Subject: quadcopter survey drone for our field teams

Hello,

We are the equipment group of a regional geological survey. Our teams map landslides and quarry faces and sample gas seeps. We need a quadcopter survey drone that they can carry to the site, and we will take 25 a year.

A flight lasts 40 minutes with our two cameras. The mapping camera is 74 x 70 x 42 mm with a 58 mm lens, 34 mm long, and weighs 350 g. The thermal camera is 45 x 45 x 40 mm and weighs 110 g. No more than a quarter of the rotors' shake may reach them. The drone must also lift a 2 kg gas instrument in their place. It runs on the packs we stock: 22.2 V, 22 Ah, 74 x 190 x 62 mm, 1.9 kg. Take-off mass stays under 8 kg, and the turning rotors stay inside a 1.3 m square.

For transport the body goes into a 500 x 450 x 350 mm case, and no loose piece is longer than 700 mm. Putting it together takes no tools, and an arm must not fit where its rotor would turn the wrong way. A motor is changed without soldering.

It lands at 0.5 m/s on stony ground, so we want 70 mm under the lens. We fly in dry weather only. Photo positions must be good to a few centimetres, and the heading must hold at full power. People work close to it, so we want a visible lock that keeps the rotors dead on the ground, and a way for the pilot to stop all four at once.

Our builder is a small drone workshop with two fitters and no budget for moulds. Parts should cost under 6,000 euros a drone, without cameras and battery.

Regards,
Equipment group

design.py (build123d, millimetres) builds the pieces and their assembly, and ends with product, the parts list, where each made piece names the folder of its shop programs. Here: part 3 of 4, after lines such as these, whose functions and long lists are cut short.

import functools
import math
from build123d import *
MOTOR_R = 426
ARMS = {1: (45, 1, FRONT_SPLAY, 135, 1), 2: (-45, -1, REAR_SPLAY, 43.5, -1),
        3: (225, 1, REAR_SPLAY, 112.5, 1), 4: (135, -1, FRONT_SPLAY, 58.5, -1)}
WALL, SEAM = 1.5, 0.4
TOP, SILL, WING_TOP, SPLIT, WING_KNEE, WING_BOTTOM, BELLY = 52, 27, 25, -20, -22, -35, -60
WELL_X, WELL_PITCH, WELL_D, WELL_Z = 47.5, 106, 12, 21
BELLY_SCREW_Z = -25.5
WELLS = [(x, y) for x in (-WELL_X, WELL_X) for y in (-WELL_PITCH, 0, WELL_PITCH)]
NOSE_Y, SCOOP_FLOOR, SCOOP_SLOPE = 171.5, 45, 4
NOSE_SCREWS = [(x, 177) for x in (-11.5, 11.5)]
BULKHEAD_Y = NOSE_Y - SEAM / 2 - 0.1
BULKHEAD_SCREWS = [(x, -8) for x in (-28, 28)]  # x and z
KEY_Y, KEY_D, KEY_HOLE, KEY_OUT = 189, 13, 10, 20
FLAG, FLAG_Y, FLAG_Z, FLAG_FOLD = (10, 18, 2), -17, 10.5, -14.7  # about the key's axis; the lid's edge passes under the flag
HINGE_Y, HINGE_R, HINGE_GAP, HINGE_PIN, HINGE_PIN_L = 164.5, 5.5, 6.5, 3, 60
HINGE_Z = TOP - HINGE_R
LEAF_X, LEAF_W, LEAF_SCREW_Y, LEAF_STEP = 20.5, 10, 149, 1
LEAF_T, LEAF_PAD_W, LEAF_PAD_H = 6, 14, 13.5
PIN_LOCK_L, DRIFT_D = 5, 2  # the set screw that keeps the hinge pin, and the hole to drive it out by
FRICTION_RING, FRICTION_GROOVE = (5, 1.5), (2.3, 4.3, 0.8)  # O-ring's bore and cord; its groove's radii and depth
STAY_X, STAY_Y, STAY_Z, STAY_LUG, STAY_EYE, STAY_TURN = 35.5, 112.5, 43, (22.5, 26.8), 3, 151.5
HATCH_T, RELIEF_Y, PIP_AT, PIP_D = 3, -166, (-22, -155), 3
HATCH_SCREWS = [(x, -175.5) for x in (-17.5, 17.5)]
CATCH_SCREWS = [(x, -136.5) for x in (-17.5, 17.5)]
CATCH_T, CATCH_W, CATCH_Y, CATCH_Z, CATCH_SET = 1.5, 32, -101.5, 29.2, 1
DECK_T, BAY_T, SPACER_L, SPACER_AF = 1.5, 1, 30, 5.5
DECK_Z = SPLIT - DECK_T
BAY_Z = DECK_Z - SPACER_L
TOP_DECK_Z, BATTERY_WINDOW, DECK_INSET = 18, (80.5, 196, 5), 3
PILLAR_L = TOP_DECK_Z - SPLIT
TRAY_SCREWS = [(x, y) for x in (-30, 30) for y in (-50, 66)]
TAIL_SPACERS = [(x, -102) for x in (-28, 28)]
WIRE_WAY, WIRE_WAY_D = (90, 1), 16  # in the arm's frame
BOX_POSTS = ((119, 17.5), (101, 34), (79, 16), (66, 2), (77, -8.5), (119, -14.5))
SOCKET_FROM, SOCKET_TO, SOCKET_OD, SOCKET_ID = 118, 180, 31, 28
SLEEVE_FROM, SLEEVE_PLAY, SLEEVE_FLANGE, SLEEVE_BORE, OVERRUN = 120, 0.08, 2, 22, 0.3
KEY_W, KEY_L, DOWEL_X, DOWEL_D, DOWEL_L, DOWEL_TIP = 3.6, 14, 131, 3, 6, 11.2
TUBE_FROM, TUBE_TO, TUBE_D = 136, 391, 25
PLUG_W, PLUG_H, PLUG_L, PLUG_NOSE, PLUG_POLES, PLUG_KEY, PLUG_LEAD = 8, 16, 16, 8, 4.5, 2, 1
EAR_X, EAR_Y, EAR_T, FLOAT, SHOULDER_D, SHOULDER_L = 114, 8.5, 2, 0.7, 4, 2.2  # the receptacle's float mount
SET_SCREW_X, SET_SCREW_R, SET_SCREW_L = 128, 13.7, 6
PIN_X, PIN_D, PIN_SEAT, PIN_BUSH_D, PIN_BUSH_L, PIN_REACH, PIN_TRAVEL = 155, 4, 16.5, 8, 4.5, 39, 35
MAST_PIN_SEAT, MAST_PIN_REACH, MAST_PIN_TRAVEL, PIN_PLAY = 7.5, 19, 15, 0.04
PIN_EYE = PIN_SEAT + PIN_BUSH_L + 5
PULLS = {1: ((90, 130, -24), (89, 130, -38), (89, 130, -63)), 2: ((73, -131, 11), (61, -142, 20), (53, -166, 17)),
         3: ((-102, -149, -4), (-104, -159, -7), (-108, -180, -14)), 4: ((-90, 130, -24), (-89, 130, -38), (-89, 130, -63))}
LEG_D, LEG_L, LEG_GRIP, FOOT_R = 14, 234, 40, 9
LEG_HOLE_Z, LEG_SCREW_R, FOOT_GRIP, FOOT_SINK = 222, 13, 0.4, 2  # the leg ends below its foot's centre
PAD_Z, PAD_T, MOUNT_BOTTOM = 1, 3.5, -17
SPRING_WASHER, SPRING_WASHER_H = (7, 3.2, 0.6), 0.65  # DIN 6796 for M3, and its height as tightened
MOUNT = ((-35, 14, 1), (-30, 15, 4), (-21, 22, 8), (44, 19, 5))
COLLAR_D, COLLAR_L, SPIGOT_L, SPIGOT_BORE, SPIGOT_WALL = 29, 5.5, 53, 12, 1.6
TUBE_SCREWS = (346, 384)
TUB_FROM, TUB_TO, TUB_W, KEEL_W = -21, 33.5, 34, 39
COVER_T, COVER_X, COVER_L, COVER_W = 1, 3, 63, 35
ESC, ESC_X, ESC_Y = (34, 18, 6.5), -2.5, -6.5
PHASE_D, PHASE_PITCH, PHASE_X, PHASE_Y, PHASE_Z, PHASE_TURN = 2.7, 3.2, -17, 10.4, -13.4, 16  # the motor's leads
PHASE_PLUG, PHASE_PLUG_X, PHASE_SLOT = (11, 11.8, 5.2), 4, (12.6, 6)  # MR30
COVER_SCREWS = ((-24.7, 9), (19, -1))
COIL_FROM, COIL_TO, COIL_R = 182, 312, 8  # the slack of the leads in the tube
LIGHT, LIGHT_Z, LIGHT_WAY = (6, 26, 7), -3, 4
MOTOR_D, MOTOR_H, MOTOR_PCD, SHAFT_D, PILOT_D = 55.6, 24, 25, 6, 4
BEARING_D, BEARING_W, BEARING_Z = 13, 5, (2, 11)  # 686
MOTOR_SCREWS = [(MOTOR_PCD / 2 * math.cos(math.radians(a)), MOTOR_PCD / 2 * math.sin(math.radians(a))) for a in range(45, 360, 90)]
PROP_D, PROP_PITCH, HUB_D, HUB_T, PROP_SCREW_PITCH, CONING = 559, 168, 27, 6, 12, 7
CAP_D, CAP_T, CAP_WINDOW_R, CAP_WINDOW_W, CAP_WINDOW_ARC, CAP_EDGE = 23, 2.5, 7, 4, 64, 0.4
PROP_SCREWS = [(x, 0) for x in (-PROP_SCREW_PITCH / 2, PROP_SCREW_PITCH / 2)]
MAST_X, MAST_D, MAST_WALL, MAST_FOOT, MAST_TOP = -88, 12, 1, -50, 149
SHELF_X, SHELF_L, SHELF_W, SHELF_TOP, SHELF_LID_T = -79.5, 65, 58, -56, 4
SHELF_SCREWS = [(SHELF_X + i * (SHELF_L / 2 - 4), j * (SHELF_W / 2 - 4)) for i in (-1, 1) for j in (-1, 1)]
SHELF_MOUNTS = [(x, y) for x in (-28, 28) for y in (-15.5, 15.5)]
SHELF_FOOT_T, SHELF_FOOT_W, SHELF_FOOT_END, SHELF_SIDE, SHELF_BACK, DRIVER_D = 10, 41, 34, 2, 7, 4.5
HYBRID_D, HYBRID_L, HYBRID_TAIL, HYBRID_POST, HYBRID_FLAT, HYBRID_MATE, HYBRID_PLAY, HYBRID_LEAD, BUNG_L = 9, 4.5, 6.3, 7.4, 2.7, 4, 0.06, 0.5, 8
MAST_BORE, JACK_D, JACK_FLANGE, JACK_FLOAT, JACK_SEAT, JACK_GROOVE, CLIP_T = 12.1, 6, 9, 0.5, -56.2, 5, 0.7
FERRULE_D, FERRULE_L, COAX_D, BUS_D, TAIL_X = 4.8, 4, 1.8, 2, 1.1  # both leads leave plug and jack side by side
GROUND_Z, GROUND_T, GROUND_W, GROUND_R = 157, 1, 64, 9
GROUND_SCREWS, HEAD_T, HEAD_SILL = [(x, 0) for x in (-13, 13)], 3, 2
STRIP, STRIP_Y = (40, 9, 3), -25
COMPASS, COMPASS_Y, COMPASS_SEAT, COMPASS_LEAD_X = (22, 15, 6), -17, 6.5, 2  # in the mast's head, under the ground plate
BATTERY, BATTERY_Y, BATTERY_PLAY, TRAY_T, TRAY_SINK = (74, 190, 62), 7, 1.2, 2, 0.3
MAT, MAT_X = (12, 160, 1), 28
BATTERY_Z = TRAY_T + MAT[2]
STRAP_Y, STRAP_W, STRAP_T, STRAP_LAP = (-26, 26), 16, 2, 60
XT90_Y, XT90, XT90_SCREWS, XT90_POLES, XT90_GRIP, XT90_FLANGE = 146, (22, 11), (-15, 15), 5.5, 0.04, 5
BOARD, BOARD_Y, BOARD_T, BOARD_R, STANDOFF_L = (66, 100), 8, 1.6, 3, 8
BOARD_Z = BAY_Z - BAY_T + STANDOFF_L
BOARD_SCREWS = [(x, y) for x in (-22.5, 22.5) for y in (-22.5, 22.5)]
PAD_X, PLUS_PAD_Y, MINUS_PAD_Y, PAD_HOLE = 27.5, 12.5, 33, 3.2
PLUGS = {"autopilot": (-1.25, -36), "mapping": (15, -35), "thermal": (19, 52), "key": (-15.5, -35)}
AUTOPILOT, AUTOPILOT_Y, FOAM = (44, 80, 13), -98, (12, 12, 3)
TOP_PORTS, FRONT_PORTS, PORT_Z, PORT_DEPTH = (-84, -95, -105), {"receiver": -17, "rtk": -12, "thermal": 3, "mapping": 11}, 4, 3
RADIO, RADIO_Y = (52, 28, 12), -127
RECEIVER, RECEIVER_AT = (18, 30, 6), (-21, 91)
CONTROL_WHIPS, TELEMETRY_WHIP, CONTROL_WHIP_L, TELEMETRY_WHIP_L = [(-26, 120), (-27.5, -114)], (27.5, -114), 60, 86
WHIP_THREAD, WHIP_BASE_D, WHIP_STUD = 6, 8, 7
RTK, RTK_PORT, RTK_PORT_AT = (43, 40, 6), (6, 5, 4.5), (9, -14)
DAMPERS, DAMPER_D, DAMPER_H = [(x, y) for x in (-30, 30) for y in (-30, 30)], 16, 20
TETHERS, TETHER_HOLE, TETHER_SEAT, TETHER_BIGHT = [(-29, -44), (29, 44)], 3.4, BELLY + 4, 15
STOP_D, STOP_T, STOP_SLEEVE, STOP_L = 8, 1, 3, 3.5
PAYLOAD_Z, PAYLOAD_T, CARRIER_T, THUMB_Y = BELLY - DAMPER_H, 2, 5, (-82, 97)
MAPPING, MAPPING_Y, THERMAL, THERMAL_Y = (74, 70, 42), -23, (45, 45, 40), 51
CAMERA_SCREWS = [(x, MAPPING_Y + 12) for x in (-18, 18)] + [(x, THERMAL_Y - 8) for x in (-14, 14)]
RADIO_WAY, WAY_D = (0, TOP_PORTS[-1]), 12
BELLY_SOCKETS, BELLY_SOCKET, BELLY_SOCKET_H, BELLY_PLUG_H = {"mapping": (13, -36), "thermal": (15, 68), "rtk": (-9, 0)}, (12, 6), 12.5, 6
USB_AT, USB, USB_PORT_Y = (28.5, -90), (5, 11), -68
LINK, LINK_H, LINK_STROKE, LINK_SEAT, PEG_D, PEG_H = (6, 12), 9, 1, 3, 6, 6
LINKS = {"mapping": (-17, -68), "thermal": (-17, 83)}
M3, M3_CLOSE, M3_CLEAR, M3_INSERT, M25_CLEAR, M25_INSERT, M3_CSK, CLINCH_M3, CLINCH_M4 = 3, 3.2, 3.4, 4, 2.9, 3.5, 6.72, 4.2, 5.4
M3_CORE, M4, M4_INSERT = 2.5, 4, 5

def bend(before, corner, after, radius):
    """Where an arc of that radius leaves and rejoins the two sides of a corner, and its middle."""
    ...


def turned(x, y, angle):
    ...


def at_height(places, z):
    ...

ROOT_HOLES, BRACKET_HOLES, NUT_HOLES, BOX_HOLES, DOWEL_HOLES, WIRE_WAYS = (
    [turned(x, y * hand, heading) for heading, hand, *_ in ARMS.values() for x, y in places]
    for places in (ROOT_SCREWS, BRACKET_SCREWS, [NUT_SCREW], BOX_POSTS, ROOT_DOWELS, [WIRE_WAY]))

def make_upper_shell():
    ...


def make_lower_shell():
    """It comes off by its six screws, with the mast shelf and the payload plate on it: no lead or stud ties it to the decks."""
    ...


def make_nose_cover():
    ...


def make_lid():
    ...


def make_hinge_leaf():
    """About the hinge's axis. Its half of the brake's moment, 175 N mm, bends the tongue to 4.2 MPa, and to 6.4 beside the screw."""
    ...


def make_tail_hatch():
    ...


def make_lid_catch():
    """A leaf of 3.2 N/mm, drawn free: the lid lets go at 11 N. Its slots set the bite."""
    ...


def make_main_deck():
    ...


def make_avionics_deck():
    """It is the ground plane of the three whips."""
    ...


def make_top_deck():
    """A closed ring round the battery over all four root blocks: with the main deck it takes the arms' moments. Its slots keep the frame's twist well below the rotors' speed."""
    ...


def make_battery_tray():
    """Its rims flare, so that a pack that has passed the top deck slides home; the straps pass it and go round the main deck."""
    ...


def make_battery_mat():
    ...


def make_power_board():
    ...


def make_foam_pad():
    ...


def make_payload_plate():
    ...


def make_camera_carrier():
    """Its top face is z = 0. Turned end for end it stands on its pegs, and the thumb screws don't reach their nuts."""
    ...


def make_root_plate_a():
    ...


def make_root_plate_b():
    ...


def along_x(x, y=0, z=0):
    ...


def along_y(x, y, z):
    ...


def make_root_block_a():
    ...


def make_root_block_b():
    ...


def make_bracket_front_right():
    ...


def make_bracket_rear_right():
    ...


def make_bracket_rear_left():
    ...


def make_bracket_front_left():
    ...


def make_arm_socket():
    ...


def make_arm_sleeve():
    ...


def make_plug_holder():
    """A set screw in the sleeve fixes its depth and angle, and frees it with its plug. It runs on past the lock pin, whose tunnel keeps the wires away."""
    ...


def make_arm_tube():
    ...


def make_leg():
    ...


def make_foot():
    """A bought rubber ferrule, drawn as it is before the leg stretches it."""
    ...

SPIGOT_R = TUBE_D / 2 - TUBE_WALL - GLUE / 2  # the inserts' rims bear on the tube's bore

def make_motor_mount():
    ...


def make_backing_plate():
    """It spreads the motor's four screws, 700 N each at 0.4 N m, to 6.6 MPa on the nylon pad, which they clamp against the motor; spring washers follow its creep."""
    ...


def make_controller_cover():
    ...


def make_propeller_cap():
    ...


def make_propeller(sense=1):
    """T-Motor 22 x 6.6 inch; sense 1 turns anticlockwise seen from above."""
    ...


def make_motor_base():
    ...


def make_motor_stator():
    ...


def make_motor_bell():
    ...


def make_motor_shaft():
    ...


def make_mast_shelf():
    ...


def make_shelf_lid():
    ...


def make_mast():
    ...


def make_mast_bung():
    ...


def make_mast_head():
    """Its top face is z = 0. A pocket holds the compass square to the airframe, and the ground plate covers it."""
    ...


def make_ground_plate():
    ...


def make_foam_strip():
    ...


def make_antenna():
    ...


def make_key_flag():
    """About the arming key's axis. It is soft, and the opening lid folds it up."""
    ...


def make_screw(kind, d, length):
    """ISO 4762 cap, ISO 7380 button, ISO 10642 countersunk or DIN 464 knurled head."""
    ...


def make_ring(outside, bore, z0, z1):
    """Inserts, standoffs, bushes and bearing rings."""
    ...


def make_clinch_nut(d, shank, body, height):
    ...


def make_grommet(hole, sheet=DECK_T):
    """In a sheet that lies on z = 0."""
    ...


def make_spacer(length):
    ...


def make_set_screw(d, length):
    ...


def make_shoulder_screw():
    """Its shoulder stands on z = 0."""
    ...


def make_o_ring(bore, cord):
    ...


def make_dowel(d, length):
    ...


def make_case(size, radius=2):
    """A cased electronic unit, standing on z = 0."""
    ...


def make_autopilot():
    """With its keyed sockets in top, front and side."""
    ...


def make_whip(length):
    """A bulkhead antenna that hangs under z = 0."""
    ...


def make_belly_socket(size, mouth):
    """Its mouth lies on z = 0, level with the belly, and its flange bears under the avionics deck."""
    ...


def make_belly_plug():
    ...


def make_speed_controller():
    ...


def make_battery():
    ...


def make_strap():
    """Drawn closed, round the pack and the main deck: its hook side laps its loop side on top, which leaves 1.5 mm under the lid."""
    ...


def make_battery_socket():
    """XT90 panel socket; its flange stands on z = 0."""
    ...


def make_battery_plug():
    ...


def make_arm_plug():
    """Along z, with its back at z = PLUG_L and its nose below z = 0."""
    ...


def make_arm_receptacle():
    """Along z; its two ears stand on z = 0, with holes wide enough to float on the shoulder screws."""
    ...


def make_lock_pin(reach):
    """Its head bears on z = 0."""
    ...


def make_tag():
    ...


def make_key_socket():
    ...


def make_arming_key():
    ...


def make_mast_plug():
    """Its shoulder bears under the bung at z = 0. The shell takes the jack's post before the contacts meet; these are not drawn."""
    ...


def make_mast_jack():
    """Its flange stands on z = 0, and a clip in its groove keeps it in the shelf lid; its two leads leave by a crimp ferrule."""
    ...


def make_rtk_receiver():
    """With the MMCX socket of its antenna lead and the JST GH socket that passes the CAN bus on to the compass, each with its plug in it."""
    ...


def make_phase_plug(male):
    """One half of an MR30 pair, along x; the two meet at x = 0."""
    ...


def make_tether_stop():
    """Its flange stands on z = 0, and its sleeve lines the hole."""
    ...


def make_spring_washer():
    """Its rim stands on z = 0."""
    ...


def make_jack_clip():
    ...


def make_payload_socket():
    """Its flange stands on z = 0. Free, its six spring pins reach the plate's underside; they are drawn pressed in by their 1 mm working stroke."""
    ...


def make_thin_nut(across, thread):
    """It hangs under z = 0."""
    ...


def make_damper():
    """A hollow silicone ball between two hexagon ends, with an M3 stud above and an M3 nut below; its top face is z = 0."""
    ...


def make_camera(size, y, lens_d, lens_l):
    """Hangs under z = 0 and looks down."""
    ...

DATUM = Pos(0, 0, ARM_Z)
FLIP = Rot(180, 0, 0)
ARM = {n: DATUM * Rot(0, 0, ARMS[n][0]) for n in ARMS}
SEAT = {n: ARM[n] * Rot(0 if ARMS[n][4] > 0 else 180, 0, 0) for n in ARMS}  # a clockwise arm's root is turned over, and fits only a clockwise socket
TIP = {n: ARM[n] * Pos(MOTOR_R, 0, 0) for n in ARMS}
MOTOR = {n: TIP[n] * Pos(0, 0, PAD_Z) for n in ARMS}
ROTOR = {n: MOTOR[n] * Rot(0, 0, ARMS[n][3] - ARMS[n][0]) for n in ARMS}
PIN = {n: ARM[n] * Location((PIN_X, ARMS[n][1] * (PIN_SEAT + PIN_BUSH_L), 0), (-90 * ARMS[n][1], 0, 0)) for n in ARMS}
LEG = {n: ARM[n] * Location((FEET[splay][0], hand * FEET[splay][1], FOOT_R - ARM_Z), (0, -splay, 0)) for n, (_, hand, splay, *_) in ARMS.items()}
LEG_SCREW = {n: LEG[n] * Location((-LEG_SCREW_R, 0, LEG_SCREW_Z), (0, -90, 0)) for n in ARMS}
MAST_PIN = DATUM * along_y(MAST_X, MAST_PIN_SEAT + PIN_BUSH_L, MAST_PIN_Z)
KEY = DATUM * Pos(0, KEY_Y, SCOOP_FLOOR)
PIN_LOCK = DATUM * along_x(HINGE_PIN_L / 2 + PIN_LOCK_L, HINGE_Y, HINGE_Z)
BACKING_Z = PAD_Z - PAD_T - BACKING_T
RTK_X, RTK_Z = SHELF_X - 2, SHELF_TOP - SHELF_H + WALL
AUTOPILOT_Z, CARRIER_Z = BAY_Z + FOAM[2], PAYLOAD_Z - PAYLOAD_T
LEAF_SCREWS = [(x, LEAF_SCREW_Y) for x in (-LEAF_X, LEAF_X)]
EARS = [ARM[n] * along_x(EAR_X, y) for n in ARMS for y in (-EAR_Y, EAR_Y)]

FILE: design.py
RING_X = [x + side * (LEAF_W / 2 + (SEAM - FRICTION_GROOVE[2]) / 2) for x in (-LEAF_X, LEAF_X) for side in (-1, 1)]


def placed(places, z, part, down=False, on=DATUM):
    return [on * Pos(x, y, z) * (FLIP if down else Pos()) * part for x, y in places]


def across_tube(radius, part):
    return [ARM[n] * Location((x, side * radius, 0), (-90 * side, 0, 0)) * part for n in ARMS for x in TUBE_SCREWS for side in (-1, 1)]


def hanging(top, bottom):
    return DATUM * Plane(top, z_dir=Vector(bottom) - Vector(top)).location


if __name__ == "__main__":
    screw, ring = make_screw, make_ring
    insert, short_insert, small_insert = ring(M3_INSERT, M3, -6, 0), ring(M3_INSERT, M3, -4, 0), ring(M25_INSERT, 2.5, -4, 0)
    plate_a, plate_b, leg, foot, leaf = make_root_plate_a(), make_root_plate_b(), make_leg(), make_foot(), make_hinge_leaf()
    socket, sleeve, holder, tube, mount, cover = make_arm_socket(), make_arm_sleeve(), make_plug_holder(), make_arm_tube(), make_motor_mount(), make_controller_cover()
    plug, receptacle, controller, light, pin, tag = make_arm_plug(), make_arm_receptacle(), make_speed_controller(), make_case(LIGHT, 0.5), make_lock_pin(PIN_REACH), make_tag()
    base, stator, bell, shaft, cap = make_motor_base(), make_motor_stator(), make_motor_bell(), make_motor_shaft(), make_propeller_cap()
    left_turning, right_turning = make_propeller(1), make_propeller(-1)
    spacer, strap, pad, damper, bush = make_spacer(SPACER_L), make_strap(), make_foam_pad(), make_damper(), ring(PIN_BUSH_D, PIN_D, -PIN_BUSH_L, 0)
    nut_m3, nut_m4, dowel = make_clinch_nut(M3, CLINCH_M3, 6.3, 1.5), make_clinch_nut(M4, CLINCH_M4, 7.9, 2), make_dowel(DOWEL_D, DOWEL_L)
    block_a, block_b, washer, tether_stop = make_root_block_a(), make_root_block_b(), make_spring_washer(), make_tether_stop()
    motor_plug, controller_plug = make_phase_plug(True), make_phase_plug(False)
    backing, set_screw, shoulder_screw, friction_ring = make_backing_plate(), make_set_screw(M3, SET_SCREW_L), make_shoulder_screw(), make_o_ring(*FRICTION_RING)
    assembly = Compound(children=[
        DATUM * Pos(0, 0, DECK_Z) * make_main_deck(),  # Main deck-1
        DATUM * make_upper_shell(),  # Upper shell-1
        DATUM * make_lower_shell(),  # Lower shell-1
        DATUM * make_nose_cover(),  # Nose cover-1
        DATUM * make_tail_hatch(),  # Tail hatch-1
        DATUM * make_lid_catch(),  # Lid catch-1
        DATUM * make_lid(),  # Lid-1
        *placed([(x, HINGE_Y) for x, _ in LEAF_SCREWS], HINGE_Z, leaf),  # Hinge leaf
        DATUM * along_x(-HINGE_PIN_L / 2, HINGE_Y, HINGE_Z) * make_dowel(HINGE_PIN, HINGE_PIN_L),  # Hinge pin-1
        PIN_LOCK * ring(M4_INSERT, M4, -4, 0),  # Hinge insert-1
        PIN_LOCK * make_set_screw(M4, PIN_LOCK_L),  # Hinge screw-1
        *[DATUM * along_x(x, HINGE_Y, HINGE_Z) * friction_ring for x in RING_X],  # Hinge ring
        *placed(LEAF_SCREWS, TOP - LEAF_T, short_insert),  # Leaf insert
        *placed(LEAF_SCREWS, TOP - LEAF_STEP, screw("button", M3, 10)),  # Leaf screw
        *placed(HATCH_SCREWS, TOP - HATCH_T, insert),  # Hatch insert
        *placed(HATCH_SCREWS, TOP, screw("sunk", M3, 8)),  # Hatch screw
        *placed(CATCH_SCREWS, TOP - HATCH_T - CATCH_T, small_insert),  # Catch insert
        *placed(CATCH_SCREWS, TOP - 1.4, screw("button", 2.5, 8)),  # Catch screw
        *placed(NOSE_SCREWS, SCOOP_FLOOR - WALL, small_insert),  # Nose insert
        *placed(NOSE_SCREWS, SCOOP_FLOOR, screw("button", 2.5, 6)),  # Nose screw
        *[DATUM * Location((x, BULKHEAD_Y, z), (90, 0, 0)) * short_insert for x, z in BULKHEAD_SCREWS],  # Bulkhead insert
        *[DATUM * Location((x, NOSE_Y - SEAM / 2 - WALL, z), (90, 0, 0)) * screw("button", M3, 6) for x, z in BULKHEAD_SCREWS],  # Bulkhead screw
        *placed(WELLS, SPLIT, make_spacer(PILLAR_L)),  # Pillar
        *placed(WELLS, WELL_Z, screw("cap", M3, 10)),  # Well screw
        *placed(WELLS, BELLY_SCREW_Z, screw("cap", M3, 10), down=True),  # Belly screw
        KEY * make_key_socket(),  # Key socket-1
        KEY * Pos(0, 0, -WALL) * make_thin_nut(12, KEY_HOLE),  # Key nut-1
        KEY * make_arming_key(),  # Arming key-1
        KEY * Pos(0, 0, FLAG_Z) * make_key_flag(),  # Key flag-1
        ARM[1] * make_bracket_front_right(),  # Bracket front right-1
        ARM[2] * make_bracket_rear_right(),  # Bracket rear right-1
        ARM[3] * make_bracket_rear_left(),  # Bracket rear left-1
        ARM[4] * make_bracket_front_left(),  # Bracket front left-1
        *[ARM[n] * plate_a for n in (1, 3)],  # Root plate A
        *[ARM[n] * plate_b for n in (2, 4)],  # Root plate B
        DATUM * Pos(0, 0, TOP_DECK_Z) * make_top_deck(),  # Top deck-1
        *[ARM[n] * block_a for n in (1, 3)],  # Root block A
        *[ARM[n] * block_b for n in (2, 4)],  # Root block B
        *placed(DOWEL_HOLES, DECK_Z, dowel),  # Deck dowel
        *placed(BOX_HOLES, TOP_DECK_Z + DECK_T, screw("button", M3, 6)),  # Upper block screw
        *placed(BOX_HOLES, DECK_Z, screw("button", M3, 6), down=True),  # Lower block screw
        *placed(BRACKET_HOLES, TOP_DECK_Z, insert),  # Root insert
        *placed(NUT_HOLES, TOP_DECK_Z, nut_m3, down=True),  # Root nut
        *placed(ROOT_HOLES, WING_TOP, screw("sunk", M3, 12)),  # Root screw
        *placed(BRACKET_HOLES, SPLIT, insert, down=True),  # Deck insert
        *placed(BRACKET_HOLES, DECK_Z, screw("button", M3, 8), down=True),  # Deck screw
        *[SEAT[n] * along_x(SOCKET_FROM) * socket for n in ARMS],  # Arm socket
        *[SEAT[n] * Pos(DOWEL_X, 0, -DOWEL_TIP - DOWEL_L) * dowel for n in ARMS],  # Arm dowel
        *[SEAT[n] * along_x(EAR_X) * receptacle for n in ARMS],  # Arm receptacle
        *[ear * shoulder_screw for ear in EARS],  # Receptacle screw
        *[PIN[n] * bush for n in ARMS],  # Lock bush
        *[PIN[n] * pin for n in ARMS],  # Lock pin
        *[hanging(*PULLS[n][1:]) * tag for n in ARMS],  # Pull tag
        *[LEG[n] * Pos(0, 0, -FOOT_SINK) * leg for n in ARMS],  # Leg
        *[LEG_SCREW[n] * short_insert for n in ARMS],  # Leg insert
        *[LEG_SCREW[n] * screw("button", M3, 10) for n in ARMS],  # Leg screw
        *[LEG[n] * foot for n in ARMS],  # Foot
        *[ARM[n] * along_x(TUBE_FROM) * tube for n in ARMS],  # Arm tube
        *[SEAT[n] * along_x(SLEEVE_FROM) * sleeve for n in ARMS],  # Arm sleeve
        *[SEAT[n] * along_x(SLEEVE_FROM) * holder for n in ARMS],  # Plug holder
        *[SEAT[n] * along_x(SLEEVE_FROM) * plug for n in ARMS],  # Arm plug
        *[SEAT[n] * along_y(SET_SCREW_X, SET_SCREW_R, 0) * set_screw for n in ARMS],  # Holder screw
        *[TIP[n] * mount for n in ARMS],  # Motor mount
        *across_tube(SPIGOT_R, short_insert),  # Tube insert
        *across_tube(TUBE_D / 2, screw("button", M3, 5)),  # Tube screw
        *[TIP[n] * Pos(0, 0, MOUNT_BOTTOM) * cover for n in ARMS],  # Controller cover
        *[TIP[n] * Pos(ESC_X, ESC_Y, MOUNT_BOTTOM + COVER_T) * controller for n in ARMS],  # Speed controller
        *[TIP[n] * Pos(PHASE_PLUG_X, PHASE_Y, PHASE_Z) * motor_plug for n in ARMS],  # Motor plug
        *[TIP[n] * Pos(PHASE_PLUG_X, PHASE_Y, PHASE_Z) * controller_plug for n in ARMS],  # Controller plug
        *[c for n in ARMS for c in placed(COVER_SCREWS, MOUNT_BOTTOM + COVER_T, short_insert, True, TIP[n])],  # Cover insert
        *[c for n in ARMS for c in placed(COVER_SCREWS, MOUNT_BOTTOM, screw("button", M3, 6), True, TIP[n])],  # Cover screw
        *[TIP[n] * Pos(MOUNT[-1][0] - LIGHT[0] / 2, 0, LIGHT_Z - LIGHT[2] / 2) * light for n in ARMS],  # Navigation light
        *[MOTOR[n] * base for n in ARMS],  # Motor base
        *[MOTOR[n] * stator for n in ARMS],  # Motor stator
        *[MOTOR[n] * Pos(0, 0, z) * ring(BEARING_D, 10.8, 0, BEARING_W) for n in ARMS for z in BEARING_Z],  # Motor bearing outer ring
        *[ROTOR[n] * Pos(0, 0, z) * ring(8.2, SHAFT_D, 0, BEARING_W) for n in ARMS for z in BEARING_Z],  # Motor bearing inner ring
        *[ROTOR[n] * bell for n in ARMS],  # Motor bell
        *[ROTOR[n] * shaft for n in ARMS],  # Motor shaft
        *[ROTOR[n] * Pos(0, 0, BEARING_Z[0]) * ring(9.5, 5, -0.7, 0) for n in ARMS],  # Motor clip
        *[TIP[n] * Pos(0, 0, BACKING_Z) * backing for n in ARMS],  # Backing plate
        *[c for n in ARMS for c in placed(MOTOR_SCREWS, BACKING_Z, washer, True, TIP[n])],  # Motor washer
        *[c for n in ARMS for c in placed(MOTOR_SCREWS, BACKING_Z - SPRING_WASHER_H, screw("button", M3, 10), True, TIP[n])],  # Motor screw
        *[ROTOR[n] * Pos(0, 0, MOTOR_H) * left_turning for n in (1, 3)],  # Propeller CCW
        *[ROTOR[n] * Pos(0, 0, MOTOR_H) * right_turning for n in (2, 4)],  # Propeller CW
        *[ROTOR[n] * Pos(0, 0, MOTOR_H + HUB_T) * cap for n in ARMS],  # Propeller cap
        *[c for n in ARMS for c in placed(PROP_SCREWS, MOTOR_H + HUB_T + CAP_T, screw("cap", M3, 14), on=ROTOR[n])],  # Propeller screw
        DATUM * Pos(0, 0, BAY_Z - BAY_T) * make_avionics_deck(),  # Avionics deck-1
        *placed(TRAY_SCREWS + TAIL_SPACERS, BAY_Z, spacer),  # Spacer
        *placed(TRAY_SCREWS + TAIL_SPACERS, BAY_Z - BAY_T, screw("button", M3, 8), down=True),  # Spacer screw
        *placed(TAIL_SPACERS, SPLIT, screw("button", M3, 8)),  # Tail spacer screw
        *placed(BOARD_SCREWS, BAY_Z - BAY_T, ring(CLINCH_M3, M3, 0, STANDOFF_L)),  # Standoff
        *placed(BELLY_SOCKETS.values(), BELLY, make_belly_socket(BELLY_SOCKET, (BELLY_SOCKET[0] - 2, BELLY_SOCKET[1] - 2))),  # Belly socket
        *placed(BELLY_SOCKETS.values(), BELLY, make_belly_plug()),  # Belly plug
        DATUM * Pos(*USB_AT, BELLY) * make_belly_socket(USB, (2.6, 8.4)),  # USB socket-1
        *placed(CONTROL_WHIPS, BAY_Z - BAY_T, make_whip(CONTROL_WHIP_L)),  # Control antenna
        DATUM * Pos(*TELEMETRY_WHIP, BAY_Z - BAY_T) * make_whip(TELEMETRY_WHIP_L),  # Telemetry antenna-1
        *placed([*CONTROL_WHIPS, TELEMETRY_WHIP], BAY_Z, make_thin_nut(8, WHIP_THREAD), down=True),  # Antenna nut
        *placed(WIRE_WAYS, DECK_Z, make_grommet(WIRE_WAY_D)),  # Large grommet
        DATUM * Pos(*RADIO_WAY, DECK_Z) * make_grommet(WAY_D),  # Small grommet-1
        DATUM * Pos(0, 0, BOARD_Z) * make_power_board(),  # Power board-1
        *placed(BOARD_SCREWS, BOARD_Z + BOARD_T, screw("button", M3, 6)),  # Board screw
        *placed([(x, AUTOPILOT_Y + y) for x in (-14, 14) for y in (-31, 31)], BAY_Z, pad),  # Foam pad
        DATUM * Pos(0, AUTOPILOT_Y, AUTOPILOT_Z) * make_autopilot(),  # Flight controller-1
        DATUM * Pos(*RECEIVER_AT, BAY_Z) * make_case(RECEIVER),  # Control receiver-1
        DATUM * Pos(0, RADIO_Y, SPLIT) * make_case(RADIO),  # Telemetry radio-1
        DATUM * Pos(0, XT90_Y, SPLIT) * make_battery_socket(),  # Battery socket-1
        *placed([(x, XT90_Y) for x in XT90_SCREWS], DECK_Z, screw("button", M3, 6), down=True),  # Socket screw
        DATUM * Pos(0, XT90_Y, SPLIT + 15) * make_battery_plug(),  # Battery plug-1
        DATUM * Pos(0, 0, SPLIT) * make_battery_tray(),  # Battery tray-1
        *placed(TRAY_SCREWS, SPLIT + TRAY_T - TRAY_SINK, screw("sunk", M3, 10)),  # Tray screw
        DATUM * Pos(0, BATTERY_Y, SPLIT + BATTERY_Z) * make_battery(),  # Battery-1
        *placed([(x, BATTERY_Y) for x in (-MAT_X, MAT_X)], SPLIT + TRAY_T, make_battery_mat()),  # Battery mat
        *placed([(0, y) for y in STRAP_Y], SPLIT, strap),  # Battery strap
        DATUM * make_mast_shelf(),  # Mast shelf-1
        DATUM * make_shelf_lid(),  # Shelf lid-1
        *placed(SHELF_SCREWS, SHELF_TOP - SHELF_LID_T, small_insert),  # Shelf lid insert
        *placed(SHELF_SCREWS, SHELF_TOP, screw("button", 2.5, 8)),  # Shelf lid screw
        *placed(SHELF_MOUNTS, BELLY, insert, down=True),  # Shelf insert
        *placed(SHELF_MOUNTS, BELLY - SHELF_FOOT_T + 3, screw("button", M3, 12), down=True),  # Shelf screw
        DATUM * Pos(RTK_X, 0, RTK_Z) * make_rtk_receiver(),  # RTK receiver-1
        DATUM * Pos(MAST_X, 0, JACK_SEAT) * make_mast_jack(),  # Mast jack-1
        DATUM * Pos(MAST_X, 0, SHELF_TOP - SHELF_LID_T - CLIP_T) * make_jack_clip(),  # Jack clip-1
        DATUM * Pos(MAST_X, 0, MAST_FOOT) * make_mast_plug(),  # Mast plug-1
        DATUM * Pos(MAST_X, 0, MAST_FOOT) * make_mast_bung(),  # Mast bung-1
        DATUM * Pos(MAST_X, 0, MAST_FOOT) * make_mast(),  # Mast-1
        MAST_PIN * bush,  # Mast bush-1
        MAST_PIN * make_lock_pin(MAST_PIN_REACH),  # Mast pin-1

        DATUM * Pos(MAST_X, 0, GROUND_Z) * make_mast_head(),  # Mast head-1
        DATUM * Pos(MAST_X, COMPASS_Y, GROUND_Z - COMPASS_SEAT) * make_case(COMPASS, 1),  # Compass-1
        DATUM * Pos(MAST_X, 0, GROUND_Z) * make_ground_plate(),  # Ground plate-1
        DATUM * Pos(MAST_X, 0, GROUND_Z + GROUND_T) * make_antenna(),  # Antenna-1
        DATUM * Pos(MAST_X, STRIP_Y, GROUND_Z + GROUND_T) * make_foam_strip(),  # Foam strip-1
        *placed(GROUND_SCREWS, GROUND_Z - HEAD_T, screw("button", M3, 8), True, DATUM * Pos(MAST_X, 0, 0)),  # Antenna screw
        *placed(DAMPERS, BELLY, insert, down=True),  # Damper insert
        *placed(DAMPERS, BELLY, damper),  # Damper
        DATUM * Pos(0, 0, CARRIER_Z) * make_payload_plate(),  # Payload plate-1
        *placed(DAMPERS, CARRIER_Z, screw("button", M3, 6), down=True),  # Damper screw
        *placed(TETHERS, TETHER_SEAT, tether_stop),  # Upper tether stop
        *placed(TETHERS, CARRIER_Z, tether_stop, down=True),  # Lower tether stop
        *placed([(0, y) for y in THUMB_Y], PAYLOAD_Z, nut_m4),  # Payload nut
        *placed(LINKS.values(), PAYLOAD_Z, make_payload_socket()),  # Payload socket
        *placed(LINKS.values(), CARRIER_Z - LINK_SEAT, make_case((*LINK, LINK_SEAT + LINK_STROKE), 0.5)),  # Payload plug
        DATUM * Pos(0, 0, CARRIER_Z) * make_camera_carrier(),  # Camera carrier-1
        *placed([(0, y) for y in THUMB_Y], CARRIER_Z - CARRIER_T, screw("knurled", 4, 10), down=True),  # Thumb screw
        DATUM * Pos(0, 0, CARRIER_Z - CARRIER_T) * make_camera(MAPPING, MAPPING_Y, 58, 34),  # Mapping camera-1
        DATUM * Pos(0, 0, CARRIER_Z - CARRIER_T) * make_camera(THERMAL, THERMAL_Y, 30, 16),  # Thermal camera-1
        *placed(CAMERA_SCREWS, CARRIER_Z, screw("sunk", M3, 10)),  # Camera screw
    ])

    # ------------------------------------------------------------ product

    SHELL, NYLON, DARK, ANODISED = "#979dab paint", "#a5b0b9 plastic", "#8b8f93 plastic", "#1d1e24 anodised aluminium"
    MOTOR_NAME = "brushless outrunner motor 5010, 24 slots 28 poles, 190 rpm/V, 0.13 ohm, 22.2 V 500 W"
    PIN_NAME, MAST_PIN_NAME = (f"captive pull pin 4 x {reach} with ball detent bush, 15 N" for reach in (PIN_REACH, MAST_PIN_REACH))
    KEY_NAME = "arming key switch M10 x 0.75 with nut and pull-out key, ball detent 10 N, 30 V 1 A"
    BRACKETS = {1: "Bracket front right-1", 2: "Bracket rear right-1", 3: "Bracket rear left-1", 4: "Bracket front left-1"}
    PLATES = {1: "Root plate A-1", 2: "Root plate B-1", 3: "Root plate A-2", 4: "Root plate B-2"}
    BLOCKS = {n: name.replace("plate", "block") for n, name in PLATES.items()}
    PROPELLERS = {1: "Propeller CCW-1", 2: "Propeller CW-1", 3: "Propeller CCW-2", 4: "Propeller CW-2"}

    def made(name, material, finish, **more):
        return {name: {"folder": name.lower().replace(" ", "_"), "material": material, "finish": finish, **more}}

    def unit(name, finish, grams, material="plastic", **more):
        return {"bought": name, "finish": finish, "grams": grams, "material": material, **more}

    def threads(places, z0, z1, d=M3, pitch=0.5, male=False):
        return [{"male": male, "d": d, "pitch": pitch, "from": [x, y, z0], "to": [x, y, z1]} for x, y in places]

    def copies(name, count, first=1):
        return [f"{name}-{k}" for k in range(first, first + count)]

    def of_arm(n, name, each=1):
        return copies(name, each, (n - 1) * each + 1)

    def point(place, *p):
        return [round(v, 2) + 0 for v in (place * Pos(*p)).position]

    def way(place, *v):
        return [round(c, 4) + 0 for c in (place * Pos(*v)).position - place.position]

    def put(what, way_in=None, travel=30, **more):
        return {"put": [what] if isinstance(what, str) else what, **({"from": list(way_in), "travel": travel} if way_in else {}), **more}

    def group(name, *steps):
        return {"group": name, "steps": list(steps)}

    def lead(body, d, finish, *corners, on=DATUM):
        """A cable along straight runs, with bends of a little over three diameters."""
        corners = [(on * Pos(*c)).position for c in corners]
        through = [(corners[0], corners[1] - corners[0])]
        for before, corner, after in zip(corners, corners[1:], corners[2:]):
            enter, _, leave = bend(before, corner, after, 3.2 * d)
            through += [(enter, corner - before), (leave, after - corner)]
        through.append((corners[-1], corners[-1] - corners[-2]))
        through = [through[0], *(b for a, b in zip(through, through[1:]) if (b[0] - a[0]).length > 0.3)]
        return {"d": d, "finish": finish, "through": [[body, [round(v, 2) for v in p], [round(v, 3) for v in t.normalized()]] for p, t in through]}

    def loop(body, d, eye, end, side):
        """A cord loop from an eye and back to it."""
        eye, end = (DATUM * Pos(*eye)).position, (DATUM * Pos(*end)).position
        out = (end - eye).normalized()
        side, r = out.cross(Vector(side)).cross(out).normalized(), 3.3 * d
        through = ((eye + side * 0.4, out + side * 0.45), (end - out * r + side * r, out), (end, -side), (end - out * r - side * r, -out), (eye - side * 0.4, side * 0.45 - out))
        return {"d": d, "finish": "black fabric", "through": [[body, [round(v, 2) for v in p], [round(v, 3) for v in t.normalized()]] for p, t in through]}

    Z, NZ, Y, NY, X, NX = (0, 0, 1), (0, 0, -1), (0, 1, 0), (0, -1, 0), (1, 0, 0), (-1, 0, 0)
    RED, BLACK, WHITE = "red rubber", "black rubber", "white rubber"
    BOARD_TOP, AUTOPILOT_TOP, AUTOPILOT_FRONT = BOARD_Z + BOARD_T, AUTOPILOT_Z + AUTOPILOT[2], AUTOPILOT_Y + AUTOPILOT[1] / 2
    PORT_HEIGHT = AUTOPILOT_Z + PORT_Z
    into_front = lambda name: [(FRONT_PORTS[name], y, z) for y, z in ((-43, BAY_Z + 3), (-54, PORT_HEIGHT), (AUTOPILOT_FRONT - PORT_DEPTH, PORT_HEIGHT))]
    BAY_FLOOR, BELLY_PLUG_Z, WHIP_TOP = BAY_Z + 3, BELLY - BELLY_PLUG_H / 2, BAY_Z - BAY_T + WHIP_STUD
    (MAP_X, MAP_Y), (HEAT_X, HEAT_Y), (DATA_X, DATA_Y) = BELLY_SOCKETS.values()
    SOCKET_HALF, (FORE_X, FORE_Y), (AFT_X, AFT_Y) = BELLY_SOCKET[1] / 2, *CONTROL_WHIPS
    ESC_Z, ESC_IN, ESC_OUT = MOUNT_BOTTOM + COVER_T + 3.5, ESC_X - ESC[0] / 2, ESC_X + ESC[0] / 2
    MOTOR_FIXED = lambda n: [*of_arm(n, "Motor base"), *of_arm(n, "Motor stator"), *of_arm(n, "Motor bearing outer ring", 2)]
    MOTOR_TURNING = lambda n: [*of_arm(n, "Motor bell"), *of_arm(n, "Motor shaft"), *of_arm(n, "Motor clip"), *of_arm(n, "Motor bearing inner ring", 2)]
    ARM_PIECES = {"Arm tube": 1, "Arm sleeve": 1, "Plug holder": 1, "Arm plug": 1, "Motor mount": 1, "Tube insert": 4, "Tube screw": 4, "Controller cover": 1,
                  "Speed controller": 1, "Cover insert": 2, "Cover screw": 2, "Navigation light": 1, "Motor screw": 4, "Motor washer": 4, "Backing plate": 1, "Holder screw": 1,
                  "Motor plug": 1, "Controller plug": 1}
    TAG_BODY = {1: "pin 1", 2: "frame", 3: "pin 3", 4: "pin 4"}  # tag 2 hangs on its pin's cord too, but lies against the shoulder and stays there

    def coiled(n, d, finish, angle, first, last):
        """A lead from the arm's plug to the speed controller. It lies in a loose coil in the tube, which gives 45 mm when the cover is let down."""
        start, turns = angle + 90 * ARMS[n][4], 3 - ARMS[n][4] / 4
        at = lambda x, r, a: (x, *turned(r, 0, a))
        through = lead(f"arm {n}", d, finish, *(at(x, r, start + a - angle) for x, r, a in first), on=ARM[n])["through"]
        steps, pitch = round(4 * turns), (COIL_TO - COIL_FROM) / (turns - 0.25)
        for k in range(steps):
            a = start + 45 + 90 * k
            along = Vector(pitch / (2 * math.pi), *turned(0, COIL_R, a)).normalized()
            through.append([f"arm {n}", point(ARM[n], *at(COIL_FROM + pitch * k / 4, COIL_R, a)), way(ARM[n], *along)])
        return {"d": d, "finish": finish, "through": through + lead(f"arm {n}", d, finish, *last, on=TIP[n])["through"]}

    def phase_leads(n, k):
        """From the motor down to its plug, and from the controller's plug round the cover's post to the controller: 74 mm, so the cover comes 40 mm down."""
        y, back = PHASE_Y + k * PHASE_PITCH, ESC_Y - 5.5 - k * (PHASE_D + 0.1)
        turn = ((PHASE_PLUG_X + PHASE_PLUG[0], y, X), (PHASE_TURN, y, X), (PHASE_TURN + (y - back) / 2, (y + back) / 2, NY), (PHASE_TURN, back, NX), (ESC_OUT, back, NX))
        return [lead(f"arm {n}", PHASE_D, BLACK, (PHASE_X, y, PAD_Z + 3), (PHASE_X, y, PHASE_Z), (PHASE_PLUG_X - PHASE_PLUG[0], y, PHASE_Z), on=TIP[n]),
                {"d": PHASE_D, "finish": BLACK, "through": [[f"arm {n}", point(TIP[n], x, y, PHASE_Z), way(TIP[n], *along)] for x, y, along in turn]}]

    def arm_cables(n):
        heading, hand, *_, sense = ARMS[n]
        sx, sy = (math.copysign(1, v) for v in turned(1, 0, heading))
        arm = lambda x, y, z: (*turned(x, y * hand, heading), z)
        back, (way_x, way_y), neck = SLEEVE_FROM - PLUG_L - 1, WIRE_WAY, MOUNT[0][0] + 1
        eye, (end, tag_top, tag_end) = arm(PIN_X, PIN_EYE, 0), PULLS[n]
        supply = [(RED, sense, way_y - 3, 28, PLUS_PAD_Y), (BLACK, -sense, way_y + 1, 39.5, MINUS_PAD_Y)]
        lane, port_y = ((35.5, 20), TOP_PORTS[0]) if sy > 0 else ((39, -75), TOP_PORTS[1])
        round_pin = lambda r, a: ((TUBE_FROM, r, a), (PIN_X - 8, 6.5, a), (PIN_X + 6, 6.5, a))
        into_tip = lambda y, z, end_y, end_z: ((-SPIGOT_L + neck + 2, y, z), (neck, y, z - 1), (ESC_IN, ESC_Y + end_y, end_z))
        return [
            *(lead("frame", 3.2, colour, arm(back, 0, pole * PLUG_POLES), arm(way_x - 2.2 * pole, y, pole * PLUG_POLES), arm(way_x - 2.2 * pole, y, -29),
                   (sx * 35, sy * turn_y, -29), (sx * PAD_X, sy * pad_y, BOARD_TOP + 4)) for colour, pole, y, turn_y, pad_y in supply),
            lead("frame", 1.5, WHITE, arm(back, 0, 0), arm(way_x, way_y + 4.5, 0), arm(way_x, way_y + 4.5, -26), arm(70, 7, -26), (sx * lane[0], lane[1], -26),
                 (sx * lane[0], port_y, -26), (sx * 5, port_y, -26), (sx * 5, port_y, AUTOPILOT_TOP - PORT_DEPTH)),
            coiled(n, 3.2, RED, 0, round_pin(PLUG_POLES, 0), into_tip(2.5, -0.5, 3.2, ESC_Z + 0.5)),
            coiled(n, 3.2, BLACK, 180, round_pin(PLUG_POLES, 180), into_tip(-2.5, -0.5, -1, ESC_Z + 0.5)),
            coiled(n, 1.5, WHITE, 90, ((TUBE_FROM, 2.7, 35), *round_pin(0, 32)[1:]), into_tip(-1, 2.5, 0.5, ESC_Z + 3)),
            *(cable for k in (-1, 0, 1) for cable in phase_leads(n, k)),
            # The light has a lead of its own from the arm's plug, and doesn't hang on the cover
            lead(f"arm {n}", 1.5, RED, *((x - MOTOR_R, y * sense, z * sense) for x, y, z in (
                (TUBE_FROM, 2.2, -1.5), (PIN_X - 8, 3, -5.8), (PIN_X + 8, 3, -5.8), (COIL_FROM + 5, 0, 0))),
                (neck, 2, 2), (TUB_FROM + 1, 0.5, -6), (-8, LIGHT_WAY, -6), (MOUNT[-1][0] - LIGHT[0], LIGHT_WAY, LIGHT_Z - 2), on=TIP[n]),
            loop(f"pin {n}", 1.4, eye, end, way(ARM[n], 1, 0, 0) if sy > 0 else (Vector(end) - Vector(eye)).cross(Vector(Z))),
            {"d": 1.6, "finish": "red fabric", "through": [[f"pin {n}", point(DATUM, *end), list((Vector(tag_top) - Vector(end)).normalized())],
                                                           [TAG_BODY[n], point(DATUM, *tag_top), list((Vector(tag_end) - Vector(tag_top)).normalized())]]}]

    def camera_cables(name, face, supply, trigger):
        """Supply and trigger to the belly socket; the slack lead from its plug to the payload plate; and the camera's own lead from the carrier's plug."""
        (x, y), (link_x, link_y) = BELLY_SOCKETS[name], LINKS[name]
        out, turn = math.copysign(1, y), link_y + math.copysign(22, y)
        return [lead("frame", 2, RED, (*PLUGS[name], BOARD_TOP), (*PLUGS[name], -30), *supply),
                lead("frame", 2, WHITE, *into_front(name)[::-1], *trigger),
                lead("frame", 3, BLACK, (x, y + out * SOCKET_HALF, BELLY_PLUG_Z), (x, turn, BELLY_PLUG_Z - 3), (link_x, turn, PAYLOAD_Z + 7),
                     (link_x, link_y + out * (LINK[1] / 2 + 2), PAYLOAD_Z + 5)),
                lead("frame", 2.5, BLACK, (link_x, link_y, CARRIER_Z - LINK_SEAT), (link_x, link_y, CARRIER_Z - 17), (link_x, face, CARRIER_Z - 17))]

    def jack_lead(d, side, forward, aside, port, place):
        """It lies in a bight, 92 long: it leaves the mast's jack free to float, and is plugged into the RTK receiver with the shelf's lid held aside."""
        x, far = MAST_X + side * TAIL_X, MAST_X + side * aside
        bight = ((x, 0), (x, forward), (far, forward), (far, place[1]), (RTK_X + place[0] + side * port[0] / 2, place[1]))
        return lead("frame", d, BLACK, (x, 0, SHELF_TOP - SHELF_LID_T - 2 - FERRULE_L), *at_height(bight, RTK_Z + RTK[2] + port[2] / 2))

    def down_mast(side, r):
        """Along one wall of the mast, past the pin, and into the back of its plug."""
        back = MAST_FOOT + BUNG_L
        return [(side * x, 0, z) for x, z in ((r, 137), (r, back + 6.4), (TAIL_X, back + 2.6), (TAIL_X, back))]

    def tether(x, y):
        """A steel cord that catches the payload plate if the dampers tear. It has 22 mm of slack; a landing at 0.5 m/s with 2 kg takes 13.6."""
        bight = y + math.copysign(TETHER_BIGHT, y)
        return lead("frame", 1, "stainless steel", (x, y, TETHER_SEAT + STOP_T), (x, y, BELLY - 3), (x, bight, BELLY - 4.5), (x, bight, PAYLOAD_Z + 6),
                    (x, y, PAYLOAD_Z + 4.5), (x, y, CARRIER_Z - STOP_T))

    def stay(side):
        """A knotted cord, 93 long, which lies in a bight while the lid is shut."""
        cord = lead("frame", 1.5, "black fabric", *((side * x, y, z) for x, y, z in (
            (STAY_X, STAY_Y, STAY_LUG[1]), (STAY_X, STAY_Y, 32.5), (37, STAY_TURN, 32.5), (29, STAY_TURN, 39.5), (29, STAY_Y, STAY_Z), (LEAF_X + LEAF_W / 4, STAY_Y, STAY_Z))))
        for place in cord["through"][-3:]:
            place[0] = "lid"
        return cord

    # Root block, socket and bracket are bonded in a jig that holds the pin hole parallel to the block's underside within 0.1 degree.
    def bracket_steps(n):
        out = way(ARM[n], *X)
        return [group(f"bracket {n}", put(BRACKETS[n]), put(of_arm(n, "Root insert", 2), Z, 10), put(of_arm(n, "Deck insert", 2), NZ, 10),
                      put(of_arm(n, "Leg insert"), way(LEG_SCREW[n], *Z), 8), put(BLOCKS[n], Z, 45), put(of_arm(n, "Deck dowel", 2), NZ, 10),
                      put(of_arm(n, "Arm socket"), out, 85), put(of_arm(n, "Arm dowel"), way(SEAT[n], *NZ), 15),
                      put(of_arm(n, "Arm receptacle"), out, 100), put(of_arm(n, "Receptacle screw", 2), out, 95)),
                put(f"@bracket {n}", Z, 80), put(of_arm(n, "Lower block screw", len(BOX_POSTS)) + of_arm(n, "Deck screw", 2), NZ, 12)]

    # Mount and sleeve are bonded to the tube in a jig that holds the motor's pad parallel to the pin hole within 0.1 degree; the tube's screws go in after the cure.
    # The plug comes with its coiled tails, which are fed down the tube, drawn out of the mount and soldered to the speed controller there.
    # The motor's plug goes down through the pad, is mated under the mount, and rises into it on the cover.
    def arm_steps(n):
        out, back, left, right = (way(ARM[n], *v) for v in (X, NX, Y, NY))
        inserts, screws = of_arm(n, "Tube insert", 4), of_arm(n, "Tube screw", 4)
        return [group(f"cover {n}", put(of_arm(n, "Controller cover")), put(of_arm(n, "Speed controller"), Z, 10), put(of_arm(n, "Controller plug"), Z, 10),
                      put(of_arm(n, "Motor plug"), back, 8)),
                group(f"plug {n}", put(of_arm(n, "Plug holder")), put(of_arm(n, "Arm plug"), back, 30)),
                group(f"arm {n}", put(of_arm(n, "Motor mount")), put(inserts[::2], right, 10), put(inserts[1::2], left, 10), put(of_arm(n, "Cover insert", 2), NZ, 10),
                      put(of_arm(n, "Arm tube"), back, 60), put(of_arm(n, "Arm sleeve"), back, 65), put(screws[::2], right, 10), put(screws[1::2], left, 10),
                      put(f"@plug {n}", back, 50), put(of_arm(n, "Holder screw"), way(SEAT[n], *Y), 10), put(of_arm(n, "Navigation light"), out, 10),
                      put(MOTOR_FIXED(n) + MOTOR_TURNING(n), Z, 20), put(of_arm(n, "Backing plate"), NZ, 18), put(of_arm(n, "Motor washer", 4), NZ, 18),
                      put(of_arm(n, "Motor screw", 4), NZ, 25), put(f"@cover {n}", NZ, 15), put(of_arm(n, "Cover screw", 2), NZ, 10)),
                put(f"@arm {n}", out, 95), put(of_arm(n, "Lock bush") + of_arm(n, "Lock pin"), way(PIN[n], *Z), 45),
                put(of_arm(n, "Pull tag"), in_place="tied")]

    def propeller_steps(n):
        return [put(PROPELLERS[n], Z, 15), put(of_arm(n, "Propeller cap"), Z, 10), put(of_arm(n, "Propeller screw", 2), Z, 20)]

    # Every screw goes in with a medium thread locker that suits nylon; it isn't listed among the joins
    STEEL_SCREWS = {"Leaf screw": "ISO7380 M3x10", "Hatch screw": "ISO10642 M3x8", "Nose screw": "ISO7380 M2.5x6", "Bulkhead screw": "ISO7380 M3x6", "Root screw": "ISO10642 M3x12",
                    "Deck screw": "ISO7380 M3x8", "Tube screw": "ISO7380 M3x5", "Cover screw": "ISO7380 M3x6", "Motor screw": "ISO7380 M3x10", "Spacer screw": "ISO7380 M3x8",
                    "Tail spacer screw": "ISO7380 M3x8", "Board screw": "ISO7380 M3x6", "Socket screw": "ISO7380 M3x6", "Tray screw": "ISO10642 M3x10", "Shelf screw": "ISO7380 M3x12",
                    "Antenna screw": "ISO7380 M3x8", "Damper screw": "ISO7380 M3x6", "Camera screw": "ISO10642 M3x10", "Hinge pin": "ISO2338 3x60",
                    "Arm dowel": "ISO2338 3x6", "Deck dowel": "ISO2338 3x6", "Leg screw": "ISO7380 M3x10", "Holder screw": "ISO4026 M3x6",
                    "Jack clip": "DIN6799 5", "Hinge screw": "ISO4026 M4x5", "Upper block screw": "ISO7380 M3x6", "Lower block screw": "ISO7380 M3x6"}
    BLACK_SCREWS = {"Catch screw": "ISO7380 M2.5x8", "Well screw": "ISO4762 M3x10", "Belly screw": "ISO4762 M3x10", "Propeller screw": "ISO4762 M3x14", "Shelf lid screw": "ISO7380 M2.5x8"}
    INSERTS = {"Leaf insert": "M3x4", "Hatch insert": "M3x6", "Catch insert": "M2.5x4", "Nose insert": "M2.5x4", "Bulkhead insert": "M3x4", "Damper insert": "M3x6",
               "Root insert": "M3x6", "Deck insert": "M3x6", "Tube insert": "M3x4", "Cover insert": "M3x4", "Shelf lid insert": "M2.5x4", "Shelf insert": "M3x6",
               "Leg insert": "M3x4", "Hinge insert": "M4x4"}
    PRESSED = [("Leaf insert", 2, "Lid-1"), ("Hatch insert", 2, "Upper shell-1"), ("Catch insert", 2, "Upper shell-1"), ("Nose insert", 2, "Upper shell-1"),
               ("Bulkhead insert", 2, "Nose cover-1"), ("Damper insert", 4, "Lower shell-1"), ("Shelf insert", 4, "Lower shell-1"), ("Shelf lid insert", 4, "Mast shelf-1"),
               ("Standoff", 4, "Avionics deck-1"), ("Payload nut", 2, "Payload plate-1"), ("Root nut", 4, "Top deck-1"), ("Hinge insert", 1, "Upper shell-1")]
    BONDED_ON_ARMS = [("Arm tube", "Arm sleeve"), ("Motor mount", "Arm tube"), ("Arm plug", "Plug holder"), ("Speed controller", "Controller cover"),
                      ("Navigation light", "Motor mount")]
    FULL_SPEED = 3700 * 6  # degrees a second
    spin = lambda *turns: {f"rotor {n}": ARMS[n][4] * 360 * t for n, t in zip(ARMS, turns)}

    product = {
        "name": "Siralab SR-X4 survey quadcopter",
        "yearly": 25,
        "balances": True,
        "pieces": {
            **{k: v for name in ("Upper shell", "Lower shell", "Nose cover", "Lid") for k, v in made(name, "PA12", SHELL).items()},
            **{k: v for name in ("Tail hatch", "Hinge leaf", "Root plate A", "Root plate B", "Motor mount", "Mast shelf", "Shelf lid", "Mast head", "Mast bung", "Battery tray",
                                 "Plug holder", "Camera carrier") for k, v in made(name, "PA12", NYLON).items()},
            **{k: v for name in BRACKETS.values() for k, v in made(name[:-2], "PA12", DARK).items()},
            **{k: v for name in ("Arm socket", "Arm sleeve", "Arm tube", "Mast", "Propeller cap", "Main deck", "Avionics deck", "Top deck", "Payload plate", "Root block A", "Root block B")
               for k, v in made(name, "aluminium 6061-T6", ANODISED).items()},
            **made("Lid catch", "PA12", NYLON, flexible=True),
            **made("Key flag", "rubber", "#b9783a rubber"),
            **made("Leg", "aluminium 7075-T6", "#8b8f93 paint"),
            **made("Controller cover", "aluminium 5052-H32", "aluminium"),
            **made("Backing plate", "aluminium 5052-H32", "aluminium"),
            **made("Ground plate", "aluminium 5052-H32", "#8a8a94 anodised aluminium"),
            **made("Battery mat", "rubber", "black rubber"),
            **made("Foam pad", "foam", "black foam"),
            **made("Foam strip", "foam", "#d8cf7a foam"),
            **made("Power board", "FR4", "green"),
            **{name: {"bought": size, "finish": "stainless steel"} for name, size in STEEL_SCREWS.items()},
            **{name: {"bought": size, "finish": "blackened steel"} for name, size in BLACK_SCREWS.items()},
            **{name: {"bought": "INSERT " + size} for name, size in INSERTS.items()},
            "Standoff": {"bought": f"STANDOFF M3x{STANDOFF_L}"},
            "Hinge ring": {"bought": "ORING {}x{}".format(*FRICTION_RING), "material": "rubber EPDM"},
            "Payload nut": {"bought": "CLINCH M4"},
            "Root nut": {"bought": "CLINCH M3"},
            "Large grommet": unit(f"rubber grommet for a {WIRE_WAY_D} mm hole in {DECK_T} mm sheet", "black rubber", 0.6, "rubber"),
            "Small grommet": unit(f"rubber grommet for a {WAY_D} mm hole in {DECK_T} mm sheet", "black rubber", 0.3, "rubber"),
            "Foot": unit(f"round rubber ferrule for {LEG_D} mm tube, 70 Shore A", "#8b8f93 rubber", 3, "rubber"),
            "Thumb screw": unit("knurled thumb screw DIN 464 M4x10 with locking patch", "stainless steel", 8, "stainless steel", threads=threads([(0, 0)], 0, -10, 4, 0.7, True)),
            **{name: unit(f"hexagon spacer M3 x {length}, tapped both ends", "aluminium", grams, "aluminium", threads=threads([(0, 0)], 0, 8) + threads([(0, 0)], length, length - 8))
               for name, length, grams in (("Spacer", SPACER_L, 2), ("Pillar", PILLAR_L, 2.4))},
            "Motor washer": unit("conical spring washer DIN 6796 for M3", "stainless steel", 0.15, "stainless steel"),
            **{name: unit("flanged crimp stop for 1 mm wire rope", "stainless steel", 0.4, "stainless steel") for name in ("Upper tether stop", "Lower tether stop")},
            "Receptacle screw": unit(f"shoulder screw {SHOULDER_D} x {SHOULDER_L} with M3 thread", "stainless steel", 1.3, "stainless steel", threads=threads([(0, 0)], 0, -5, male=True)),
            # Four give 5.2 N/mm: the cameras' 0.6 kg sway at 15 Hz, and a sixth of the rotors' 41 Hz gets through; 2 kg sway at 8 Hz and sag 3.8 mm
            "Damper": unit("hollow silicone damping ball 16 x 20, 1.3 N/mm, hexagon ends with M3 stud and M3 nut", "black rubber", 4, "silicone",
                           threads=threads([(0, 0)], 0, 5.5, male=True) + threads([(0, 0)], -DAMPER_H, 5 - DAMPER_H)),
            "Motor base": unit(MOTOR_NAME, ANODISED, 26, "aluminium", threads=threads(MOTOR_SCREWS, 0, 6)),
            "Motor stator": unit(MOTOR_NAME, "copper", 84, "steel"),
            "Motor bell": unit(MOTOR_NAME, ANODISED, 52, "aluminium", threads=threads(PROP_SCREWS, MOTOR_H, MOTOR_H - 6.4)),
            "Motor shaft": unit(MOTOR_NAME, "stainless steel", 6, "stainless steel"),
            "Motor clip": unit(MOTOR_NAME, "blackened steel", 0.3, "steel"),
            "Motor bearing outer ring": unit(MOTOR_NAME, "steel", 1.7, "steel"),
            "Motor bearing inner ring": unit(MOTOR_NAME, "steel", 1, "steel"),
            "Propeller CCW": unit("carbon propeller T-Motor 22 x 6.6 inch, anticlockwise", "#333845 plastic", 36, "carbon fibre"),
            "Propeller CW": unit("carbon propeller T-Motor 22 x 6.6 inch, clockwise", "#333845 plastic", 36, "carbon fibre"),
            "Speed controller": unit("brushless speed controller (ESC) 6S 26 V 40 A, with thermal tape", "black plastic", 14),
            "Motor plug": unit("MR30 keyed plug, 3 poles 30 A", "yellow plastic", 1.3),
            "Controller plug": unit("MR30 keyed socket, 3 poles 30 A", "yellow plastic", 1.2),
            "Navigation light": unit("LED navigation light 26 V 1 W", "clear", 3),
            "Arm plug": unit("polarised blind-mate plug, 2 x 30 A and 2 signal poles", "yellow plastic", 5),
            "Arm receptacle": unit("polarised blind-mate receptacle, float mount, 2 x 30 A and 2 signal poles", "yellow plastic", 4.5),
            "Lock pin": unit(PIN_NAME, "stainless steel", 5, "stainless steel"),
            "Lock bush": unit(PIN_NAME, "stainless steel", 1.3, "stainless steel"),
            "Mast pin": unit(MAST_PIN_NAME, "blackened steel", 3, "stainless steel"),
            "Mast bush": unit(MAST_PIN_NAME, "blackened steel", 1.3, "stainless steel"),
            "Pull tag": unit("cord pull tag, TPU", "#d42a26 plastic", 1, "TPU"),
            "Key socket": unit(KEY_NAME, "black plastic", 3, threads=threads([(0, 0)], 0, -8, KEY_HOLE, 0.75, True)),
            "Key nut": unit(KEY_NAME, "brass", 0.8, "brass", threads=threads([(0, 0)], 0, -2, KEY_HOLE, 0.75)),
            "Arming key": unit(KEY_NAME, "black plastic", 2),
            "Battery": unit("lithium-ion battery pack 6S 22.2 V 22 Ah, 100 A peak, with 125 A fuse, protection board and thermistor", "#2b4fa0 plastic", 1900),
            "Battery strap": unit("back-to-back hook-and-loop strap 16 x 2 mm, 350 long", "black fabric", 6, "fabric"),
            "Battery socket": unit("XT90 panel socket 90 A with two M3 brass nuts", "yellow plastic", 11, threads=threads([(x, 0) for x in XT90_SCREWS], 0, XT90_FLANGE)),
            "Battery plug": unit("XT90-S anti-spark plug 90 A", "yellow plastic", 9),
            "Flight controller": unit("flight controller (autopilot) with gyroscopes, accelerometers, barometer and CAN bus, its own compass switched off, 5 V 2.5 W", "#3a3d42 plastic", 40),
            "Control receiver": unit("radio control receiver 2.4 GHz with two antenna ports, 5 V 0.5 W", "black plastic", 6),
            "Telemetry radio": unit("telemetry radio 868 MHz, 5 V 2 W", "#3a3d42 plastic", 20),
            **{name: unit(f"flexible bulkhead whip antenna {band}, 50 ohm, M6 x 0.75 stud", "black plastic", grams, threads=threads([(0, 0)], 0, WHIP_STUD, WHIP_THREAD, 0.75, True))
               for name, band, grams in (("Control antenna", "2.4 GHz", 4), ("Telemetry antenna", "868 MHz", 6))},
            "Antenna nut": unit("panel nut M6 x 0.75, 8 across flats", "brass", 0.5, "brass", threads=threads([(0, 0)], 0, -2, WHIP_THREAD, 0.75)),
            "Belly socket": unit("keyed latching panel socket, 6 poles 2 A", "black plastic", 1.5),
            "Belly plug": unit("keyed latching right-angle plug, 6 poles 2 A", "black plastic", 1),
            "USB socket": unit("USB-C panel socket with lead", "black plastic", 3),
            "RTK receiver": unit("RTK GNSS receiver module, DroneCAN with two bus sockets, 5 V 0.7 W", "#20603a plastic", 14),
            "Compass": unit("three-axis compass (magnetometer) module, DroneCAN with bus terminator, potted, with four-core lead, 5 V 0.2 W", "black plastic", 4),
            "Antenna": unit("active GNSS patch antenna, 50 ohm, screw mount", "#26282e plastic", 40, threads=threads(GROUND_SCREWS, 0, 5)),
            "Mast plug": unit("keyed blind-mate hybrid plug, 9 mm shell, one coaxial contact 50 ohm and 4 signal poles 1 A", "brass", 3, "brass"),
            "Mast jack": unit("keyed blind-mate hybrid jack, float mount, one coaxial contact 50 ohm and 4 signal poles 1 A, with leads to an MMCX and a JST GH plug", "brass", 3, "brass"),
            "Payload socket": unit("spring-pin socket, 6 poles 2 A, 1 N a pin at 1 mm of stroke", "black plastic", 2),
            "Payload plug": unit("target plug for a spring-pin socket, 6 poles 2 A", "black plastic", 1),
            "Mapping camera": unit("mapping camera with 24 mm lens, 12 V 6 W", "#26282e plastic", 350, threads=threads(CAMERA_SCREWS[:2], 0, -6.5)),
            "Thermal camera": unit("thermal camera 640 x 512, 12 V 2 W", "#26282e plastic", 110, threads=threads(CAMERA_SCREWS[2:], 0, -6.5)),
        },
